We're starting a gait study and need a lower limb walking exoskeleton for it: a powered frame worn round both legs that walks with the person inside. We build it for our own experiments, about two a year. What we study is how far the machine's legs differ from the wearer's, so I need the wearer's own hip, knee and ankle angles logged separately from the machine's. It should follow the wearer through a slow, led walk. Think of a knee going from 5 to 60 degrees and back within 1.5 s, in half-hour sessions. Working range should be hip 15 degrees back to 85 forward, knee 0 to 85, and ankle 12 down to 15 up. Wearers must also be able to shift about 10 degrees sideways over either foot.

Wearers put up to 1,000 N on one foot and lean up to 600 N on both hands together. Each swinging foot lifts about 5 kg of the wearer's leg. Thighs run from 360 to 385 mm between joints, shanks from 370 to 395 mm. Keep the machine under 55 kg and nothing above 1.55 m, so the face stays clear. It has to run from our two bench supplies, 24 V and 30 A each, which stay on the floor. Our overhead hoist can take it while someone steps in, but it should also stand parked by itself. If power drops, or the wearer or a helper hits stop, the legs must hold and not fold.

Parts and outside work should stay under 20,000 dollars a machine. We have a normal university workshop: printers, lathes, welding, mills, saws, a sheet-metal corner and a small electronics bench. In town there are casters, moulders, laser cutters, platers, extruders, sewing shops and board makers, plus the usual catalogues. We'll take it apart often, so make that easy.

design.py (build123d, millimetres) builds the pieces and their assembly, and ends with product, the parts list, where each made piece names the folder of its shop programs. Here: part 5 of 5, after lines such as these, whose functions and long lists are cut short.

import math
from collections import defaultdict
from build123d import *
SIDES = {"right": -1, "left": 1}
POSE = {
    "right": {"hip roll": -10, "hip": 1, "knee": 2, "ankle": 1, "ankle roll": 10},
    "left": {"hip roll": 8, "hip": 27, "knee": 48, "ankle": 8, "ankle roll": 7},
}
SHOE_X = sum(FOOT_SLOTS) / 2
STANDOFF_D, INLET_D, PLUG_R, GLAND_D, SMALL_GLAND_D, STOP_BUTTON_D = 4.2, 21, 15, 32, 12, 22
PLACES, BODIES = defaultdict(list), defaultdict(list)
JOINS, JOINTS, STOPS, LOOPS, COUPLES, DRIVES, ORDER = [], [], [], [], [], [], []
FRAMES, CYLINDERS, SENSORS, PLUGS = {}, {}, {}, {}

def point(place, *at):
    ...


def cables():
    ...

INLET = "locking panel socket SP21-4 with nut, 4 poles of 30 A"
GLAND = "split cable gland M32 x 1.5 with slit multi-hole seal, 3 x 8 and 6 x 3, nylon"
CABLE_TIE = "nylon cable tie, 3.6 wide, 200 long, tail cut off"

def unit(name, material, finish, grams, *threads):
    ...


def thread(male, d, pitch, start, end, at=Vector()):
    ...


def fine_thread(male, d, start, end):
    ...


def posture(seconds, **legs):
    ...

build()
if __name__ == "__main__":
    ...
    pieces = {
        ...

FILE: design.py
        "Servo module": unit("four-quadrant plug-in servo controller module for brushless motors, 10 to 50 V, 12 A, 24 A peak", "FR4", "green plastic", 12),
        "Inlet": unit(INLET, "pa6", "black plastic", 16, fine_thread(True, INLET_D, 0, 16)),
        "Inlet nut": unit(INLET, "pa6", "black plastic", 1.2, fine_thread(False, INLET_D, 0, 4)),
        "Tether plug": unit("cable plug SP21-4, 4 contacts of 30 A, for 7 to 12 mm cable", "pa6", "black plastic", 35, fine_thread(False, INLET_D, 6.5, 16.2)),
        "Gland": unit(GLAND, "pa6", "light grey plastic", 36, thread(True, GLAND_D, 1.5, 0, -10)),
        "Gland nut": unit(GLAND, "pa6", "light grey plastic", 6, thread(False, GLAND_D, 1.5, 0, 7)),
        "Small gland": unit("cable gland M12 x 1.5 for 3 to 6.5 mm cable, nylon", "pa6", "light grey plastic", 4, thread(True, SMALL_GLAND_D, 1.5, 0, -8)),
        "Small gland nut": unit("lock nut for a cable gland M12 x 1.5, nylon", "pa6", "light grey plastic", 1, thread(False, SMALL_GLAND_D, 1.5, 0, 5)),
        "Leg slide": unit("ladder buckle 38 mm, acetal", "pom", "dark grey plastic", 4),
        "Narrow slide": unit("ladder buckle 25 mm, acetal", "pom", "dark grey plastic", 3),
        "Harness slide": unit("sew-on ladder buckle 25 mm, acetal", "pom", "dark grey plastic", 3),
        "Strap keeper": unit("strap keeper loop 38 mm, acetal", "pom", "dark grey plastic", 2),
        "Belt keeper": unit("cranked three-bar belt adjuster slide 57 mm, acetal", "pom", "dark grey plastic", 6),
        "Belt buckle socket": unit("quick-release buckle for 57 mm webbing, acetal", "pom", "black plastic", 12),
        "Belt buckle plug": unit("quick-release buckle for 57 mm webbing, acetal", "pom", "black plastic", 12),
        "Chest buckle socket": unit("quick-release buckle for 20 mm webbing, acetal", "pom", "black plastic", 2),
        "Chest buckle plug": unit("quick-release buckle for 20 mm webbing, acetal", "pom", "black plastic", 2),
        "Thigh tie": unit(CABLE_TIE, "pa6", "white plastic", 1),
        "Knee tie": unit(CABLE_TIE, "pa6", "white plastic", 1),
        "Lap tie": unit(CABLE_TIE, "pa6", "white plastic", 1),
        "Shank tie": unit(CABLE_TIE, "pa6", "white plastic", 1),
        "Plug tie": unit(CABLE_TIE, "pa6", "white plastic", 1),
        "Arm tie": unit("nylon cable tie, 3.6 wide, 290 long, tail cut off", "pa6", "white plastic", 1.5),
        "Inner thigh tie": unit(CABLE_TIE, "pa6", "white plastic", 1),
        "Inner shank tie": unit(CABLE_TIE, "pa6", "white plastic", 1),
    }

    product = {
        "name": "Lower limb walking exoskeleton",
        "yearly": 2,
        "pieces": pieces,
        "bodies": dict(BODIES),
        "joins": JOINS,
        "joints": JOINTS,
        "stops": STOPS,
        "loops": LOOPS,
        "couples": COUPLES,
        "bends": [  # webbing is pressed aside in a deep squat
            pair for leg, slide, keeper in ((1, 1, 2), (2, 3, 1)) for pair in (
                *([f"Thigh strap-{leg}", other] for other in ("Belt-1", f"Belt keeper-{keeper}", f"Belt loop-{keeper}")),
                *([other, f"Leg slide-{slide}"] for other in ("Belt-1", f"Belt loop-{keeper}")), [f"Knee strap-{leg}", f"Inner knee fork-{leg}"],
            )
        ],
        "drives": DRIVES,
        "balances": True,  # with its wearer; empty, it hangs by its eye bolts, or stands on its heel spurs, best with its ankles braked 8 degrees forward
        "tools": [{"on": f"{name.title()} foot plate-1", "at": point(FRAMES[name]["foot"], -side * SHOE_X, -40, 0), "payload_kg": 5} for name, side in SIDES.items()],  # a 75 kg wearer's 12 kg leg, as it acts at the foot
        "carries": [{"on": ["Right foot plate-1"], "newtons": 1000}, {"on": ["Grip-1", "Grip-2"], "newtons": 600}],  # the wearer on one foot, and leaning on both hands
        # Rails: two bench supplies of 24 V, 30 A, one for each leg, through the tether (4 x 4 mm2) and the inlet to the XT60 plugs of the two driver boards.
        #   24 V drive: behind each board's 30 A fuse and 30 A relay; the three rated currents of a leg add up to 29.1 A. Each servo module has a fuse of its own, and draws
        #     its motor's current times its duty: 1.3 A at a stalled peak. The controller lowers the speed where the peaks would ask more than 29 A of the supply.
        #     Above 27 V a chopper burns what the motors return in a 2.2 ohm resistor on the box's wall (12.3 A behind a 15 A fuse; 330 W for a second, 25 W on end).
        #     DUMP_OK tells the controller that fuse, resistor and switch are whole; without it no joint is let down.
        #   24 V stop loop, 2 A: from ahead of the relay, through one contact of the lid's button and one of the wearer's, each on its own socket.
        #     It alone feeds the relay's coil, the three brakes and RUN, which gates every module: when it opens, the bridges go off and the brakes close,
        #     whatever the controller asks or the motors return.
        #   5 V, 1 A: a converter on each board, fed from ahead of the relays; the control board's comes through the ribbons, and gives 3.3 V to its radio and tilt sensor.
        # Each cylinder: motor (9.7 A; peak 18.2 at the hip, 23 at the knee, 13.2 at the ankle) and Hall sensors on a servo module (12 A, 24 A peak), and brake (0.25 A to open,
        #   then held at half that) on a MOSFET, all in one cable (3 x 1.5 and 10 x 0.14 mm2) from its channel's two sockets to a plug on the link. Each limit switch cuts
        #   its own direction at the module and tells the controller. The thermal switch on the motor's case warns the controller, and the one in its winding cuts both directions.
        #   A brake is open only while its module is live, enabled and free of faults.
        # Each of the twelve potentiometers: a three-core lead (5 V, wiper, ground) to its own socket and analogue input on the control board; each slide track shares
        #   the lead of its inner knee, whose fourth core is its wiper. Each leg's 5 V has a resettable fuse. A broken core reads 0 or 5 V, which no joint reaches, and
        #   the controller checks each outer potentiometer against its motor's Hall pulses: either fault stops the leg on its brakes. There is no fan.
        "cables": cables(),
        "order": ORDER,
        "show": [
            posture(0.6, right=(-10, -15, 5, 20, 10), left=(9, 32, 28, 0, -4)),
            posture(1.1, right=(9, 22, 56, 20, 0), left=(-9, 8, 20, 12, 9)),
            posture(0.7, right=(6, 34, 26, -2, -4), left=(-6, -16, 26, 20, 6)),
            posture(1.0, right=(-9, 14, 16, 2, 9), left=(9, 20, 56, 20, 2)),
            posture(0.4, **{name: angles.values() for name, angles in POSE.items()}),
        ],
        "spec": {"grams": 50000, "size": [None, None, 1400], "volts": 24},
    }
